We want to sell a frame kit for a 250 class FPV racing quadcopter, for club pilots who bring their own motors and electronics. They lose whole evenings to battery wiring, so the frame should also share the current out. Plan on 3,000 kits a year. We're a small sheet-routing and turning shop. We stock no carbon sheet, and we don't assemble: the buyer builds it with hand tools.

The motors sit 250 mm apart on the diagonal and swing 127 mm propellers, each pulling about 6 N. They're 28 mm across, with M3 holes on the 16 x 19 pattern or M2 on 12 x 16. The pack has three or four cells, 16.8 V at most, up to 35 mm wide and 30 mm high, under a 25 mm strap. It feeds four 12 A speed controllers, and the small electronics need 5 V at 1 A. The flight controller is the usual 36 mm board with M3 holes on a 30.5 mm square, and its micro-USB must be usable with the frame closed. The camera is a 32 mm board with M2 holes on any square from 24 to 28 mm, and a 16 mm square lens holder.

Keep the bare frame with its hardware under 125 g; the craft flies at up to 600 g. Without propellers and battery it has to drop into a 260 x 220 x 60 mm case compartment. Expect landings on concrete at five times the flying weight on one corner, and a scraped belly mustn't short the battery. Pilots break arms, so one must be replaceable at the field without taking the rest apart.

---

**1. What the frame has to survive**

Flight lifts each arm's tip with 6 N. A landing at five times 600 g puts 0.6 x 9.81 x 5 = 29 N on one corner, so I use 30 N. That is the worst load on the arm roots. The current is 4 x 12 = 48 A in bursts. Nothing in the kit moves; the buyer's motors drive their propellers directly.

**2. A wide rotor layout, so that the camera clears the propellers**

A square layout on a 250 mm diagonal puts the motors 177 mm apart and leaves 50 mm between left and right propellers. The camera cage is 41 mm wide there and stands about level with them, so each side would have under 5 mm. I set the motors 195 mm apart across and 156.4 mm fore and aft. The cage then has 13.7 mm a side, and front and rear propellers still pass 29.4 mm apart.

Arms aimed at the centre would meet the body beside the flight controller. Swept only 23.5 degrees from the cross axis, they leave about 75 mm free along each side.

**3. Battery on top, electronics between two plates**

A 30 mm pack under the belly would need legs longer than that, and the frame would stand over 70 mm high. The case allows 60. So the pack is strapped on a deck, the flight controller lies in a bay below, and the camera stands in a cage at the nose.

The bay is 13 mm high: a 3 mm spacer, a 1.6 mm controller and 8.4 mm of headroom, less the strap that runs under the deck. That suits angled headers or soldered leads, not upright headers. The cage has 39 mm from bottom plate to roof for the 32 mm camera. The deck is notched at the front so that camera plate and front posts stand on the bottom plate.

**4. The bottom plate is the power board**

A separate distribution board would need a structural plate beneath it, and would take height from the bay. Instead one 1.6 mm FR4 board does both jobs. Battery plus lies only on its top face and the belly is all ground, so a scrape bridges nothing. With copper of 105 µm, each square of a pole has 0.16 milliohm and loses 48² x 0.00016 = 0.4 W; heating in bursts is still to be tested.

Speed controller pads lie just inboard of each arm. A 1 A converter behind a 2 A fuse supplies the 5 V. The main battery line has no fuse, so the pack's plug is the disconnect.

**5. Four identical arms, bolted on**

An arm cut in one with the body would scrap the body when it broke. Separate arms, symmetrical about their length, fit any corner.

With no carbon sheet in stock, I take phenolic laminate for the deck, roof and upright plates. It is light, routes cleanly and insulates, which helps beside live copper. For the arms it is too weak: at 3 mm a landing on an arm's tip would give 112 MPa, and phenolic bends to roughly 100 MPa. At 4 mm it would be 63 MPa, but the arms would gain about 12 g and could take the frame over 125 g.

So the arms are glass-epoxy, which also insulates and bends to roughly 300 MPa. At 2.5 mm they weigh some 5 g more than 3 mm phenolic ones. They are still far less stiff than carbon, and that is this frame's main compromise.

Two M3 bolts hold each arm 75 mm from the motor, 17.5 mm apart. At the bolt holes 17.2 mm of width remains:

- Flight: 6 x 75 = 450 N mm, over 17.2 x 2.5²/6 = 17.9 mm³, gives 25 MPa.
- Landing on a foot, 40 mm outboard of the bolts: 30 x 40 = 1,200 N mm gives 67 MPa.
- Landing tilted by more than about 9 degrees: the arm's tip hits first, 96 mm outboard, and 30 x 96 = 2,880 N mm gives 161 MPa, a little over half of what the sheet bears, before the peaks at the edges of the bolt holes. A bolted arm has still to take 30 N at its tip in a test.
- Stiffness: with a mean width of 20 mm and 18 GPa, the motor end rises 6 x 75³/(3 x 18,000 x 26) = 1.8 mm at full thrust.

At 2 mm thick it would rise 3.5 mm, and a landing on the tip would give 251 MPa, too near the sheet's limit. The arm's natural frequency has to be worked out before flights show whether the bend upsets the controller; if it does, the arm must be wider.

A heel runs 10 mm behind the bolts and bears on the board. In a landing on the tip it presses with 30 x 96/10 = 288 N, and each bolt pulls (288 + 30)/2 = 159 N. Tightened to 0.3 N m, an M3 screw clamps with about 0.3/(0.2 x 0.003) = 500 N.

**6. Standoffs and upright plates that tie the levels together**

Eight 10.5 mm standoffs stand on the arm roots and carry the deck, so board and deck share the arm's moment. With the arm's 2.5 mm they make up the 13 mm of the bay. They are round, 4.8 mm across, and stay 0.6 mm inside the arm's edge. The corners of a 5.5 mm hexagon could overhang it. Aluminium 6061-T6 holds the threads at about a third of steel's weight.

Two side plates back up the deck under the battery. They and the camera plate are 0.1 mm taller than their gaps, so the screws spring the deck and roof down onto their shoulders and nothing rattles. Tab slots are 0.15 mm wider than the sheet. Each side plate has a 20 x 8.5 mm window. A 10.6 x 7 mm USB plug, 5.9 mm above the board, clears its upper edge by 0.55 mm.

**7. Feet under the arms**

Four EPDM feet, 8 mm high, stand under the arms. The lowest screw heads under the board stay 3.9 mm off the floor. Each foot hides its own screw head 1.4 mm above the sole. These screws only hold the feet, so they are aluminium. In steel the four would weigh 3 g more, out of the 5 g left for the board's top copper and components.

**Making**

- Arms, deck, roof, side plates and camera plate: routed from sheet, 2.5 mm glass-epoxy for the arms and 1.5 mm phenolic for the rest. The glass needs carbide cutters and dust extraction. At 3,000 kits this needs no dies, and punching could crack webs of about 1.2 mm. A 1.5 mm cutter sets the 0.8 mm corners of the lightening holes. Round reliefs in the slot ends let square tabs seat.
- Power board: etched, routed and populated.
- Standoffs and posts: turned and tapped from bar, then anodised.
- Feet: compression moulded, with a draft of 1 degree in the recess.
- Bought: ISO 7380, ISO 4762 and ISO 10511 hardware, in steel except for the aluminium foot screws; nylon spacers, screws and nuts for the flight controller.

**Assembly and service**

1. Fit the nylon spacers and front posts to the board.
2. Stack foot, arm and lock nut on each foot screw. Bolt each arm up through the board into its two standoffs.
3. Solder the wiring and fit the flight controller while the bay is open. Tie the battery lead to the waist of the rearmost right standoff; it leaves by the open tail, so the deck lifts off without it.
4. Stand the side plates in the board. Screw the rear posts to the deck, lower the deck and fit its eight screws.
5. Add the camera plate, the roof and four roof screws.

Only screws driven from below get thread locker, so the standoffs stay put when the deck and roof screws come out. To change an arm, free its motor and wiring, hold its two standoffs with pliers, remove the two screws below and slide the arm out.

**Check against the brief**

- Motor diagonal 250 mm, 127 mm propellers: met; √(195² + 156.4²) = 250 mm.
- Case 260 x 220 x 60 mm: met, at 234 x 198 x 51 mm over pads and screw heads.
- Frame under 125 g: open. The estimate of about 112 g lacks the board's copper and components. The belly's copper adds about 8,500 x 0.105 x 0.009 = 8 g and leaves 5 g for the rest, which has to be added up; if it is more, the deck needs larger cut-outs. To be weighed.
- Thrust of 6 N: strength met at 25 MPa; stiffness and vibration to be tested.
- Landing of 30 N on one corner: not proven yet. The nominal 161 MPa on an arm's tip and 67 MPa on a foot are below the sheet's roughly 300 MPa, but the peaks at the bolt holes and the bending of board and deck have to be worked out; the arm's root may have to be wider. Both are to be tested on a bolted arm; the foot may squash far enough for its screw head to touch, and would then need a thinner web.
- Motor patterns: met by slots spanning 16 to 19 mm and 12 to 16 mm, but M2 screws at the 16 mm spacing sit in a 3.2 mm slot and need washers.
- Flight controller, camera and strap: met, with a 30.5 mm hole square, camera slots from 24 to 28 mm round an 18 mm window, and 27.5 mm strap slots. A 35 mm pack has 16.5 mm to the propellers on each side and open air above. USB: met with 0.55 mm to spare, for a socket at mid-side on top of a 1.6 mm controller.
- 48 A and 5 V at 1 A: to be tested for heat, once each pole's squares are counted.
- Hand tools: met, with 2 and 2.5 mm hex keys, a 5.5 mm spanner, a screwdriver, pliers and a soldering iron.
- Scraped belly: met by the one-pole underside.
- Arm change at the field: two screws at the body, and the motor and foot to move over; to be tested against the thread locker.
- 3,000 a year: shop hours not costed. The board, the feet and the anodising need trades beyond routing and turning.

Weak spots to settle before release: 1.4 mm of laminate beside each root bolt, which a side knock will find first, and 1.0 mm between the USB window and the tab reliefs below it. A side load on the root has to be worked out, and the root widened if it fails; the window's lower edge, 0.95 mm below the plug, should rise. The upright plates' fit also depends on measuring each lot of sheet.

design.py (build123d, millimetres) builds the pieces and their assembly, and ends with product, the parts list, where each made piece names the folder of its shop programs. Its other words: bodies: what moves as one, the first standing still; order: each copy with the way it comes from, and how far; show: about six seconds of the product at work; carries: the load of its use; yearly: how many are made in a year; spec: the ratings, loads, sizes and flows of such a product.

FILE: design.py
"""250 class FPV quadcopter frame kit with a power board as its bottom plate. x to the right, y forward, z up."""

import math

from build123d import *


# Sheet and holes
PLATE_T = 1.5
ARM_T = 2.5
BOARD_T = 1.6
M3_CLEAR = 3.2
M25_CLEAR = 2.7
HEX_CORNER_R = 0.8  # left by the 1.5 cutter

# Tabs and their slots; play and pinch count from the thickness of each lot of sheet, as measured
TAB_PLAY = 0.15
PINCH = 0.1  # an upright plate is so much taller than its gap: the screws spring deck or roof down on its shoulders
SLOT_RELIEF_D = 2.2
TAB_RELIEF_R, TAB_RELIEF_ANGLE, TAB_LEAD_IN = 0.85, 20, 0.3

# Rotor stations
MOTOR_X, MOTOR_Y = 97.5, 78.2
SWEEP = 23.5

# Arm: x from the motor's axis outward
ARM_END, ARM_ROOT_W, ARM_ROOT_R = -79, 24, 3
ARM_HEEL = (-85, 4, 3)  # bears on the board behind the bolts, and leaves two diameters of laminate behind each
ARM_NECK, ARM_NECK_W, ARM_NECK_R = -14, 16.8, 8
ROOT_BOLT, ROOT_BOLT_PITCH = -75, 17.5
STAR_PITCH = 67
STAR_POINT, STAR_POINT_R = 24, 3.3
STAR_VALLEY, STAR_VALLEY_R = 13.6, 4
STAR_SPUR = (-5.6, 15, 0.5)
GUARD_CIRCLE_R = 17.5
SMALL_HOLE_D = 2.5
TIE_HOLES = [(-19, 4.5), (-19, -4.5), (-48.5, 0), (-62, 0)]
SHAFT_HOLE_D = 6.5
M3_MOTOR_SPAN = (16, 19)  # the standard 16 x 19 M3 motor pattern, either way round
M2_MOTOR_SPAN, M2_CLEAR = (12, 16), 2.2  # the standard 12 x 16 M2 motor pattern
FOOT_AT = -35

# Foot
FOOT_H, FOOT_TOP_D, FOOT_SOLE_D, FOOT_EDGE_R = 8, 10.4, 8.4, 0.6
FOOT_WEB, FOOT_BORE_D, FOOT_DRAFT = 4, 5.7, 1
FOOT_SQUEEZE = 0.4  # the screw's head is drawn this far into the web

# Standoffs
SHORT_L, REAR_POST_L = 10.5, 24.5
COLLAR_D, SHORT_WAIST_D, POST_WAIST_D = 4.8, 4.2, 4
SHORT_COLLAR, POST_COLLAR = 2, 4
END_CHAMFER = 0.2
SHORT_THREAD, SHORT_PITCH = 3, 0.5
POST_THREAD, POST_PITCH = 2.5, 0.45
POST_THREAD_L, POST_DRILL_L = 6, 8
POST_DRILL_D, DRILL_POINT = POST_THREAD - POST_PITCH, 118
FRONT_POST, REAR_POST = (16, 78.5), (19.5, 35)

# Levels
BOARD_TOP = FOOT_H
BOARD_Z = BOARD_TOP - BOARD_T
ARM_TOP = BOARD_TOP + ARM_T
DECK_Z = ARM_TOP + SHORT_L
DECK_TOP = DECK_Z + PLATE_T
ROOF_Z = DECK_TOP + REAR_POST_L
ROOF_TOP = ROOF_Z + PLATE_T
BAY_H = DECK_Z - BOARD_TOP
FRONT_POST_L = ROOF_Z - BOARD_TOP

# Outline that deck and board share; corners are (x, y, radius), right half
BODY_HALF_W, BULGE, BULGE_RAMP = 26.8, 1.5, 2
TAIL = [(0, -75.7, 25), (20.3, -59.8, 7)]
EAR_EDGE, EAR_OUTER, EAR_INNER = -70, 13, -10.8  # along and across the arm
WAIST_END, WAIST_R = 30.2, 4
HORN_X, HORN_ROOT = 25, 62.4

# Deck
HORN_W, HORN_TIP, NOTCH_Y = 4.6, 75, 57.5
DECK_HEX = 8.2
DECK_HEXES = [(5.3, -52), (15.9, -52), (10.6, -42.5), (5.3, -33), (10.6, -23.5), (5.3, -14), (9.4, -4.6),
              (15, 5.3), (9.4, 15.3), (15, 25), (0, 27.5), (9.4, 38), (15.7, 48.4)]
STRAP_X, STRAP_Y, STRAP_PITCH, STRAP_L, STRAP_W = 22.4, -11.3, 37.2, 27.5, 2.5
AERIAL_Y = -66.3

# Side plate
SIDE_X, SIDE_L, SIDE_H = 26, 70, BAY_H + PINCH
SIDE_TAB, SIDE_TAB_Y = 11, 20
SIDE_WINDOW, SIDE_WINDOW_DROP = (20, 8.5), 0.8  # passes the 10.6 x 7 grip of a micro-B USB plug
SIDE_HEX, SIDE_HEXES = 8.4, (17, 28)

# Camera plate
CAMERA_Y, CAMERA_W, CAMERA_H = 66.5, 35, FRONT_POST_L + PINCH
CAMERA_TAB, CAMERA_TAB_X = 10, 10.3
LENS_WINDOW, LENS_WINDOW_R = 18, 1.5
LENS_LOBES = (26.4, 6.4)
CAMERA_BOLT_SPAN, CAMERA_SLOT_W = (24, 28), 2.5  # M2 on the 28 square of a 32 mm board camera, down to 24

# Roof, and the nose, whose tip the board shares with it
NOSE_HALF_W = 20.3
NOSE_CORNER, NOSE_TIP = (NOSE_HALF_W, 83.6, 6), (0, 91.6, 33)
ROOF_REAR = [(5, 31.6, 3), (7, 32.2, 3), (23.7, 32.2, 3), (23.7, 37, 2.5), (NOSE_HALF_W, 39.5, 3)]
ROOF_NOTCH = [(NOSE_HALF_W, 50.5, 0.5), (17.6, 52, 1.5), (17.6, 56, 1.5), (NOSE_HALF_W, 57.5, 0.5)]
ROOF_HEX = 7
ROOF_HEXES = [(0, 81.6), (4.8, 73.3), (8.2, 54), (0, 48.2), (12.7, 45.8), (7.6, 37.6)]

# Power board
BOARD_NOSE = [(26, 71, 3), (19.4, 76, 3), (19.4, 84, 6), NOSE_TIP]
CONTROLLER_PITCH = 30.5  # the standard square of a 36 mm flight controller
# On these spacers a 1.6 controller has its USB socket 5.9 above the board, in line with the window, and 8.4 of headroom for angled headers
SPACER_L, SPACER_D, SPACER_EDGE = 3, 6, 0.2
SPACER_NUT_AF, SPACER_NUT_H = 5.5, 2.4
SPACER_SCREW_L = 10  # passes board, spacer, a 1.6 flight controller and the nut
BATTERY_PADS, BATTERY_PAD = [(3.8, -57.6), (11.3, -57.6)], (5, 7.2)
ESC_PADS, ESC_PAD = [(-96.5, 2.25), (-96.5, -2.25)], (4.5, 3)  # along and across each arm; the ground pad of each pair
TAIL_PADS, SMALL_PAD, SMALL_PAD_PITCH = (-11.2, -52), (1.6, 2.6), 2.54

# Ratings
THRUST_N = 6  # a 2204 motor with a 127 mm propeller
EQUIPMENT_N = 4.9  # 600 g in flight, less the frame
BATTERY_VOLTS, ESC_AMPS = 16.8, 12


def polar(radius, angle):
    return radius * math.cos(math.radians(angle)), radius * math.sin(math.radians(angle))


def on_arm(along, across):
    """Where a point of the front right arm lies in the frame."""
    (ax, ay), (bx, by) = polar(along, SWEEP), polar(across, SWEEP + 90)
    return MOTOR_X + ax + bx, MOTOR_Y + ay + by


def both_sides(half):
    """The right half's points, then their mirror images on the way back."""
    return [*half, *[(-p[0], *p[1:]) for p in reversed(half) if p[0]]]


def fore_and_aft(points):
    return [(x, way * y) for way in (1, -1) for x, y in points]


ARM_PLACES = [((MOTOR_X, MOTOR_Y), SWEEP), ((-MOTOR_X, MOTOR_Y), 180 - SWEEP),
              ((-MOTOR_X, -MOTOR_Y), 180 + SWEEP), ((MOTOR_X, -MOTOR_Y), -SWEEP)]
ROOT_BOLTS = fore_and_aft(both_sides([on_arm(ROOT_BOLT, way * ROOT_BOLT_PITCH / 2) for way in (1, -1)]))
FEET = [(x + polar(FOOT_AT, angle)[0], y + polar(FOOT_AT, angle)[1]) for (x, y), angle in ARM_PLACES]
FRONT_POSTS, REAR_POSTS = both_sides([FRONT_POST]), both_sides([REAR_POST])
CONTROLLER_BOLTS = fore_and_aft(both_sides([(CONTROLLER_PITCH / 2, CONTROLLER_PITCH / 2)]))
CAMERA_SLOTS = both_sides([(CAMERA_TAB_X, CAMERA_Y)])


def outline(corners):
    """A face through corners (x, y, radius), anticlockwise."""
    with BuildSketch() as face:
        Polygon(*[corner[:2] for corner in corners], align=None)
        for x, y, radius in corners:
            fillet(face.vertices().sort_by_distance((x, y, 0))[0], radius)
    return face.sketch


def hexagon(flats):
    """A lightening hole with its points along y."""
    return outline([(*polar(flats / math.sqrt(3), angle), HEX_CORNER_R) for angle in range(30, 390, 60)])


def relief_offset(tab):
    """From a slot's middle to its round reliefs, whose rims locate the tab's corners."""
    return round((tab + TAB_PLAY) / 2 - math.sqrt(SLOT_RELIEF_D**2 - PLATE_T**2) / 2, 2)


def tab_slot(tab):
    """The slot for a tab that lies along x."""
    with BuildSketch() as slot:
        Rectangle(2 * relief_offset(tab), PLATE_T + TAB_PLAY)
        with GridLocations(2 * relief_offset(tab), 0, 2, 1):
            Circle(SLOT_RELIEF_D / 2)
    return slot.sketch


def tabbed(width, height, tab, upper, lower):
    """An upright plate's blank, with tabs at upper and lower along x: chamfered at their tips, relieved at their roots."""
    aside, above = polar(TAB_RELIEF_R, TAB_RELIEF_ANGLE)
    with BuildSketch() as blank:
        Rectangle(width, height)
        for way, places in ((1, upper), (-1, lower)):
            with Locations([(x, way * (height + PLATE_T) / 2) for x in places]):
                Rectangle(tab, PLATE_T)
            with Locations([(x, way * (height / 2 + above)) for x in places]), GridLocations(tab + 2 * aside, 0, 2, 1):
                Circle(TAB_RELIEF_R, mode=Mode.SUBTRACT)
        rows = blank.vertices().group_by(Axis.Y)
        chamfer(rows[0] + rows[-1], TAB_LEAD_IN)
    return blank.sketch


def bulge(y):
    """The corners that carry the body's edge round a side plate's slot at y."""
    near, far, out = SIDE_TAB / 2, SIDE_TAB / 2 + BULGE_RAMP, BODY_HALF_W + BULGE
    return [(BODY_HALF_W, y - far, 2), (out, y - near, 2), (out, y + near, 2), (BODY_HALF_W, y + far, 2)]


def body_side(slots):
    """The right edge of deck and board, from the tail over both arm ears to the root of the horn."""
    ear = [(BODY_HALF_W, WAIST_END, WAIST_R), (*on_arm(EAR_EDGE, EAR_INNER), 1), (*on_arm(EAR_EDGE, EAR_OUTER), 2)]
    rear_ear = [(x, -y, radius) for x, y, radius in reversed(ear)]
    return [*TAIL, *rear_ear, *[corner for y in slots for corner in bulge(y)], *ear, (HORN_X, HORN_ROOT, 1.6)]


def make_arm():
    half = [(STAR_POINT, 0, STAR_POINT_R), (*polar(STAR_VALLEY, STAR_PITCH / 2), STAR_VALLEY_R),
            (*polar(STAR_POINT, STAR_PITCH), STAR_POINT_R), (*polar(STAR_VALLEY, 1.5 * STAR_PITCH), STAR_VALLEY_R),
            STAR_SPUR, (ARM_NECK, ARM_NECK_W / 2, ARM_NECK_R), (ARM_END, ARM_ROOT_W / 2, ARM_ROOT_R), ARM_HEEL]
    with BuildPart() as arm:
        with BuildSketch():
            add(outline(half + [(x, -y, radius) for x, y, radius in reversed(half) if y]))
            for (near, far), width in ((M3_MOTOR_SPAN, M3_CLEAR), (M2_MOTOR_SPAN, M2_CLEAR)):
                with PolarLocations((near + far) / 4, 4, start_angle=45):
                    SlotCenterToCenter((far - near) / 2, width, mode=Mode.SUBTRACT)
        extrude(amount=ARM_T)
        Hole(SHAFT_HOLE_D / 2)
        with Locations(*[polar(GUARD_CIRCLE_R, k * STAR_PITCH) for k in (-1, 0, 1)], *TIE_HOLES):
            Hole(SMALL_HOLE_D / 2)
        with Locations((FOOT_AT, 0), (ROOT_BOLT, ROOT_BOLT_PITCH / 2), (ROOT_BOLT, -ROOT_BOLT_PITCH / 2)):
            Hole(M3_CLEAR / 2)
    return arm.part


def make_deck():
    horn = [(HORN_X, HORN_TIP, 2.2), (HORN_X - HORN_W, HORN_TIP, 2.2), (HORN_X - HORN_W, NOTCH_Y, 3)]
    with BuildPart() as deck:
        with BuildSketch():
            add(outline(both_sides(body_side((-SIDE_TAB_Y, SIDE_TAB_Y)) + horn)))
            with Locations(both_sides(DECK_HEXES)):
                add(hexagon(DECK_HEX), mode=Mode.SUBTRACT)
            with Locations((0, STRAP_Y)), GridLocations(2 * STRAP_X, STRAP_PITCH, 2, 2):
                SlotOverall(STRAP_L, STRAP_W, rotation=90, mode=Mode.SUBTRACT)
            with GridLocations(2 * SIDE_X, 2 * SIDE_TAB_Y, 2, 2):
                add(tab_slot(SIDE_TAB), rotation=90, mode=Mode.SUBTRACT)
        extrude(amount=PLATE_T)
        with Locations(*ROOT_BOLTS, *both_sides([(0, AERIAL_Y), (STRAP_X, STRAP_Y)])):
            Hole(M3_CLEAR / 2)
        with Locations(REAR_POSTS):
            Hole(M25_CLEAR / 2)
    return deck.part


def make_power_board():
    with BuildPart() as board:
        with BuildSketch():
            add(outline(both_sides(body_side((0,)) + BOARD_NOSE)))
            with Locations(both_sides([(SIDE_X, 0)])):
                add(tab_slot(SIDE_TAB), rotation=90, mode=Mode.SUBTRACT)
            with Locations(CAMERA_SLOTS):
                add(tab_slot(CAMERA_TAB), mode=Mode.SUBTRACT)
        extrude(amount=BOARD_T)
        with Locations(*ROOT_BOLTS, *CONTROLLER_BOLTS):
            Hole(M3_CLEAR / 2)
        with Locations(FRONT_POSTS):
            Hole(M25_CLEAR / 2)
    return board.part


def make_roof():
    with BuildPart() as roof:
        with BuildSketch():
            add(outline(both_sides(ROOF_REAR + ROOF_NOTCH + [NOSE_CORNER, NOSE_TIP])))
            with Locations(both_sides(ROOF_HEXES)):
                add(hexagon(ROOF_HEX), mode=Mode.SUBTRACT)
            with Locations(CAMERA_SLOTS):
                add(tab_slot(CAMERA_TAB), mode=Mode.SUBTRACT)
        extrude(amount=PLATE_T)
        with Locations(*FRONT_POSTS, *REAR_POSTS):
            Hole(M25_CLEAR / 2)
    return roof.part


def make_side_plate():
    with BuildPart() as plate:
        with BuildSketch():
            add(tabbed(SIDE_L, SIDE_H, SIDE_TAB, upper=(-SIDE_TAB_Y, SIDE_TAB_Y), lower=(0,)))
            with Locations((0, -SIDE_WINDOW_DROP)):
                SlotOverall(*SIDE_WINDOW, mode=Mode.SUBTRACT)
            with Locations(both_sides([(x, 0) for x in SIDE_HEXES])):
                add(hexagon(SIDE_HEX), mode=Mode.SUBTRACT)
        extrude(amount=PLATE_T)
    return plate.part


def make_camera_plate():
    tabs = (-CAMERA_TAB_X, CAMERA_TAB_X)
    near, far = (span / math.sqrt(2) for span in CAMERA_BOLT_SPAN)
    with BuildPart() as plate:
        with BuildSketch():
            add(tabbed(CAMERA_W, CAMERA_H, CAMERA_TAB, upper=tabs, lower=tabs))
            RectangleRounded(LENS_WINDOW, LENS_WINDOW, LENS_WINDOW_R, mode=Mode.SUBTRACT)
            SlotOverall(*LENS_LOBES, mode=Mode.SUBTRACT)
            with PolarLocations((near + far) / 2, 4, start_angle=45):
                SlotCenterToCenter(far - near, CAMERA_SLOT_W, mode=Mode.SUBTRACT)
        extrude(amount=PLATE_T)
    return plate.part


def standoff_profile(length, collar, waist):
    """(radius, z) along a waisted standoff, from its lower face to its upper one."""
    big, small = COLLAR_D / 2, waist / 2
    lower = [(big - END_CHAMFER, 0), (big, END_CHAMFER), (big, collar), (small, collar + big - small)]
    return lower + [(radius, length - z) for radius, z in reversed(lower)]


def make_short_standoff():
    with BuildPart() as standoff:
        with BuildSketch(Plane.XZ):
            Polygon((0, 0), *standoff_profile(SHORT_L, SHORT_COLLAR, SHORT_WAIST_D), (0, SHORT_L), align=None)
        revolve(axis=Axis.Z)
        Hole(SHORT_THREAD / 2)
    return standoff.part


def post(length):
    """A cage post with a blind tapped hole in each end."""
    point = POST_DRILL_D / 2 / math.tan(math.radians(DRILL_POINT / 2))
    hole = [(0, POST_DRILL_L + point), (POST_DRILL_D / 2, POST_DRILL_L), (POST_DRILL_D / 2, POST_THREAD_L),
            (POST_THREAD / 2, POST_THREAD_L), (POST_THREAD / 2, 0)]
    with BuildPart() as part:
        with BuildSketch(Plane.XZ):
            Polygon(*hole, *standoff_profile(length, POST_COLLAR, POST_WAIST_D),
                    *[(r, length - z) for r, z in reversed(hole)], align=None)
        revolve(axis=Axis.Z)
    return part.part


def make_rear_post():
    return post(REAR_POST_L)


def make_front_post():
    return post(FRONT_POST_L)


def make_foot():
    recess = FOOT_H - FOOT_WEB
    mouth = FOOT_BORE_D / 2 + recess * math.tan(math.radians(FOOT_DRAFT))
    with BuildPart() as foot:
        with BuildSketch(Plane.XZ) as section:
            Polygon((mouth, 0), (FOOT_SOLE_D / 2, 0), (FOOT_TOP_D / 2, FOOT_H), (M3_CLEAR / 2, FOOT_H),
                    (M3_CLEAR / 2, recess), (FOOT_BORE_D / 2, recess), align=None)
            fillet(section.vertices().sort_by_distance((FOOT_SOLE_D / 2, 0, 0))[0], FOOT_EDGE_R)
        revolve(axis=Axis.Z)
    return foot.part


# Bought parts
def shank(d, length):
    """The half section of a screw's shank, from its tip up to the head."""
    lead = 0.12 * d
    return [(0, -length), (d / 2 - lead, -length), (d / 2, lead - length), (d / 2, 0)]


def button_screw(length):
    """ISO 7380 M3."""
    head_r, head_h, rim, crown_r, key, socket = 2.85, 1.65, 0.25, 1.25, 2, 1.04
    with BuildPart() as screw:
        with BuildSketch(Plane.XZ):
            with BuildLine():
                Polyline((crown_r, head_h), (0, head_h), *shank(3, length), (head_r, 0), (head_r, rim))
                RadiusArc((head_r, rim), (crown_r, head_h), -3)
            make_face()
        revolve(axis=Axis.Z)
        with BuildSketch(Plane.XY.offset(head_h)):
            RegularPolygon(key / 2, 6, major_radius=False)
        extrude(amount=-socket, mode=Mode.SUBTRACT)
    return screw.part


def cap_screw(d, length, head_d, key):
    """ISO 4762."""
    edge = d / 10
    with BuildPart() as screw:
        with BuildSketch(Plane.XZ):
            Polygon(*shank(d, length), (head_d / 2, 0), (head_d / 2, d - edge), (head_d / 2 - edge, d), (0, d), align=None)
        revolve(axis=Axis.Z)
        with BuildSketch(Plane.XY.offset(d)):
            RegularPolygon(key / 2, 6, major_radius=False)
        extrude(amount=-0.55 * d, mode=Mode.SUBTRACT)
    return screw.part


def make_deck_screw():
    return button_screw(5)


def make_arm_screw():
    return button_screw(10)


def make_post_screw():
    return cap_screw(POST_THREAD, 6, head_d=4.5, key=2)


def make_foot_screw():
    return cap_screw(3, 12, head_d=5.5, key=2.5)


def make_lock_nut():
    """ISO 10511 M3."""
    flats, hex_h, height, collar_d = 5.5, 2.4, 4, 5.2
    with BuildPart() as nut:
        with BuildSketch():
            RegularPolygon(flats / 2, 6, major_radius=False)
        extrude(amount=hex_h)
        Cylinder(collar_d / 2, height, align=(Align.CENTER, Align.CENTER, Align.MIN))
        fillet(nut.edges().sort_by(Axis.Z)[-1], 0.6)
        Hole(1.5)
    return nut.part


def make_controller_spacer():
    """Round nylon spacer for M3, plain bore."""
    with BuildPart() as spacer:
        Cylinder(SPACER_D / 2, SPACER_L, align=(Align.CENTER, Align.CENTER, Align.MIN))
        chamfer(spacer.edges().filter_by(GeomType.CIRCLE), SPACER_EDGE)
        Hole(M3_CLEAR / 2)
    return spacer.part


def make_spacer_nut():
    """Nylon nut M3. It waits on the spacer until the buyer puts the flight controller under it."""
    with BuildPart() as nut:
        with BuildSketch():
            RegularPolygon(SPACER_NUT_AF / 2, 6, major_radius=False)
        extrude(amount=SPACER_NUT_H)
        Hole(1.5)
    return nut.part


def make_spacer_screw():
    """Nylon pan head screw M3, cross recess."""
    head_d, head_h = 5.6, 2.4
    with BuildPart() as screw:
        with BuildSketch(Plane.XZ) as section:
            Polygon(*shank(3, SPACER_SCREW_L), (head_d / 2, 0), (head_d / 2, head_h), (0, head_h), align=None)
            fillet(section.vertices().sort_by_distance((head_d / 2, head_h, 0))[0], 1.2)
        revolve(axis=Axis.Z)
        with BuildSketch(Plane.XY.offset(head_h)):
            Rectangle(3, 0.7)
            Rectangle(0.7, 3)
        extrude(amount=-1.5, mode=Mode.SUBTRACT)
    return screw.part


if __name__ == "__main__":
    arm, side_plate, foot = make_arm(), make_side_plate(), make_foot()
    short_standoff, rear_post, front_post = make_short_standoff(), make_rear_post(), make_front_post()
    deck_screw, arm_screw, post_screw, foot_screw = make_deck_screw(), make_arm_screw(), make_post_screw(), make_foot_screw()
    lock_nut, spacer, spacer_screw, spacer_nut = make_lock_nut(), make_controller_spacer(), make_spacer_screw(), make_spacer_nut()
    from_below = (180, 0, 0)
    assembly = Compound(children=[
        Location((0, 0, BOARD_Z)) * make_power_board(),  # Power board-1
        *[Location((*at, BOARD_TOP), (0, 0, angle)) * arm for at, angle in ARM_PLACES],  # Arm
        Location((0, 0, DECK_Z)) * make_deck(),  # Deck-1
        Location((0, 0, ROOF_Z)) * make_roof(),  # Roof-1
        *[Location((x - PLATE_T / 2, 0, BOARD_TOP + BAY_H / 2), (90, 90, 0)) * side_plate for x in (SIDE_X, -SIDE_X)],  # Side plate
        Location((0, CAMERA_Y + PLATE_T / 2, BOARD_TOP + FRONT_POST_L / 2), (90, 0, 0)) * make_camera_plate(),  # Camera plate-1
        *[Location((*at, ARM_TOP)) * short_standoff for at in ROOT_BOLTS],  # Short standoff
        *[Location((*at, BOARD_TOP)) * front_post for at in FRONT_POSTS],  # Front post
        *[Location((*at, DECK_TOP)) * rear_post for at in REAR_POSTS],  # Rear post
        *[Location((*at, 0)) * foot for at in FEET],  # Foot
        *[Location((*at, FOOT_H - FOOT_WEB + FOOT_SQUEEZE), from_below) * foot_screw for at in FEET],  # Foot screw
        *[Location((*at, ARM_TOP)) * lock_nut for at in FEET],  # Lock nut
        *[Location((*at, BOARD_Z), from_below) * arm_screw for at in ROOT_BOLTS],  # Arm screw
        *[Location((*at, DECK_TOP)) * deck_screw for at in ROOT_BOLTS],  # Deck screw
        *[Location((*at, BOARD_Z), from_below) * post_screw for at in FRONT_POSTS],  # Post screw
        *[Location((*at, DECK_Z), from_below) * post_screw for at in REAR_POSTS],  # Post screw
        *[Location((*at, ROOF_TOP)) * post_screw for at in FRONT_POSTS + REAR_POSTS],  # Post screw
        *[Location((*at, BOARD_TOP)) * spacer for at in CONTROLLER_BOLTS],  # Controller spacer
        *[Location((*at, BOARD_Z), from_below) * spacer_screw for at in CONTROLLER_BOLTS],  # Spacer screw
        *[Location((*at, BOARD_TOP + SPACER_L)) * spacer_nut for at in CONTROLLER_BOLTS],  # Spacer nut
    ])


def copies(name, last, first=1):
    return [f"{name}-{k}" for k in range(first, last + 1)]


def tapped(d, pitch, start, end):
    return {"male": False, "d": d, "pitch": pitch, "from": [0, 0, start], "to": [0, 0, end]}


def post_threads(length):
    return [tapped(POST_THREAD, POST_PITCH, 0, POST_THREAD_L), tapped(POST_THREAD, POST_PITCH, length, length - POST_THREAD_L)]


def screwed_from_below(standoff, screw):
    return [{"put": [standoff], "from": UP, "travel": 10}, {"put": [screw], "from": DOWN, "travel": 15}]


def controller_bolt(k):
    """The screw stays on the driver until its nut is on."""
    return [{"put": [f"Controller spacer-{k}"], "from": UP, "travel": 10},
            {"put": [f"Spacer screw-{k}"], "from": DOWN, "travel": 15},
            {"put": [f"Spacer nut-{k}"], "from": UP, "travel": 10}]


def arm_steps(k):
    """Foot, arm and nut are stacked on the upright foot screw; then the arm is laid on its jig pin and bolted at once."""
    bolts = [n for n, at in enumerate(ROOT_BOLTS, 1) if math.dist(at, ARM_PLACES[k - 1][0]) < -ARM_END]
    stack = [{"put": [f"{name}-{k}"], "from": UP, "travel": 15} for name in ("Foot", "Arm", "Lock nut")]
    return [{"group": f"arm {k}", "steps": [{"put": [f"Foot screw-{k}"]}, *stack]},
            {"put": [f"@arm {k}"], "from": UP, "travel": 15},
            *[step for n in bolts for step in screwed_from_below(f"Short standoff-{n}", f"Arm screw-{n}")]]


CARBON_SHEET = "3K woven carbon and epoxy sheet, 0/90"
LAMINATE = "phenolic laminate"
ALUMINIUM = "aluminium 6061-T6"
RUBBER = "rubber EPDM"
CARBON_GREY, RED = "#46464a plastic", "#b81f30 anodised aluminium"
UP, DOWN = [0, 0, 1], [0, 0, -1]

# Rails of the power board. The kit is sold without cables, motors, controllers, camera or battery: the buyer solders them on.
#   VBAT  3 or 4 cell lithium polymer pack on J1, 16.8 V, 48 A in bursts: four 12 A speed controllers on J2 to J5.
#         It has no fuse, as on all such craft: the pack's keyed plug cuts it, and the controllers watch the cells' voltage.
#         Plus lies on the top face only; the belly is one ground pour, so a scrape there shorts nothing.
#         The sleeved lead lies on the board, is tied to the waist of the rearmost right standoff, and leaves by the open tail.
#   AUX   VBAT behind the 2 A fuse F1 and the surge diode D3: the converter, and the video sender on J7
#   +5V   step-down converter U1, 1 A: flight controller on J6, camera on J8, light strip or buzzer on J9, power lamp D2
product = {
    "name": "250 class FPV quadcopter frame kit with power board",
    "yearly": 3000,
    "pieces": {
        "Power board": {"folder": "power_board", "material": "FR4", "finish": "black plastic"},  # black solder mask, gold pads
        "Arm": {"folder": "arm", "material": "FR4", "finish": CARBON_GREY},
        "Deck": {"folder": "deck", "material": LAMINATE, "finish": CARBON_GREY},
        "Roof": {"folder": "roof", "material": LAMINATE, "finish": CARBON_GREY},
        "Side plate": {"folder": "side_plate", "material": LAMINATE, "finish": CARBON_GREY},
        "Camera plate": {"folder": "camera_plate", "material": LAMINATE, "finish": CARBON_GREY},
        "Short standoff": {"folder": "short_standoff", "material": ALUMINIUM, "finish": RED,
                           "threads": [tapped(SHORT_THREAD, SHORT_PITCH, 0, SHORT_L)]},
        "Front post": {"folder": "front_post", "material": ALUMINIUM, "finish": RED, "threads": post_threads(FRONT_POST_L)},
        "Rear post": {"folder": "rear_post", "material": ALUMINIUM, "finish": RED, "threads": post_threads(REAR_POST_L)},
        "Foot": {"folder": "foot", "material": RUBBER, "finish": "black rubber"},
        "Foot screw": {"bought": "ISO4762 M3x12", "material": ALUMINIUM, "finish": RED, "grams": 0.39},
        "Lock nut": {"bought": "ISO10511 M3", "finish": "zinc steel"},
        "Arm screw": {"bought": "ISO7380 M3x10", "finish": "blackened steel"},
        "Deck screw": {"bought": "ISO7380 M3x5", "finish": "blackened steel"},
        "Post screw": {"bought": "ISO4762 M2.5x6", "finish": "stainless steel"},
        "Controller spacer": {"bought": f"round spacer M3 x {SPACER_L}, bore {M3_CLEAR}, outside {SPACER_D}, nylon", "material": "PA6",
                              "finish": "black plastic", "grams": 0.07},
        "Spacer screw": {"bought": f"ISO7045 M3x{SPACER_SCREW_L}", "material": "PA6", "finish": "black plastic", "grams": 0.14},
        "Spacer nut": {"bought": "ISO4032 M3", "material": "PA6", "finish": "black plastic", "grams": 0.05},
    },
    "bodies": {"frame": ["Power board-1"]},
    # The kit ships flat, with its hardware in bags. This is the order of the buyer's build, and of the maker's dry trial of each lot,
    # for which the board lies in a jig that is open below and has a pin for each arm's shaft hole.
    # All steel screws in standoffs and posts take 0.3 N m. Only those from below take thread locker: they keep the standoffs from turning when the deck and roof screws come out.
    "order": [
        {"put": ["Power board-1"]},
        *[step for k in range(1, 5) for step in controller_bolt(k)],
        *[step for k in (1, 2) for step in screwed_from_below(f"Front post-{k}", f"Post screw-{k}")],
        *[step for k in range(1, 5) for step in arm_steps(k)],
        # The buyer solders the leads and fits the flight controller here, while the bay is open.
        {"put": copies("Side plate", 2), "from": UP, "travel": 20},
        {"group": "deck", "steps": [
            {"put": ["Deck-1"]},
            *[step for k in (1, 2) for step in screwed_from_below(f"Rear post-{k}", f"Post screw-{k + 2}")]]},
        {"put": ["@deck"], "from": UP, "travel": 35},
        {"put": copies("Deck screw", 8), "from": UP, "travel": 10},
        {"put": ["Camera plate-1"], "from": UP, "travel": 45},
        {"put": ["Roof-1"], "from": UP, "travel": 10},
        {"put": copies("Post screw", 8, first=5), "from": UP, "travel": 10},
    ],
    "show": [{"light": True, "seconds": 6}],
    "carries": [{"on": ["Deck-1"], "newtons": EQUIPMENT_N}],
    "spec": {
        "grams": 112,
        "volts": BATTERY_VOLTS,
        "mates": [["Power board-1", f"holes {CONTROLLER_PITCH}"]],
        "loads": [{"on": f"Arm-{k}", "newtons": THRUST_N, "way": UP, "at": [*at, ARM_TOP]} for k, (at, _) in enumerate(ARM_PLACES, 1)],
    },
}
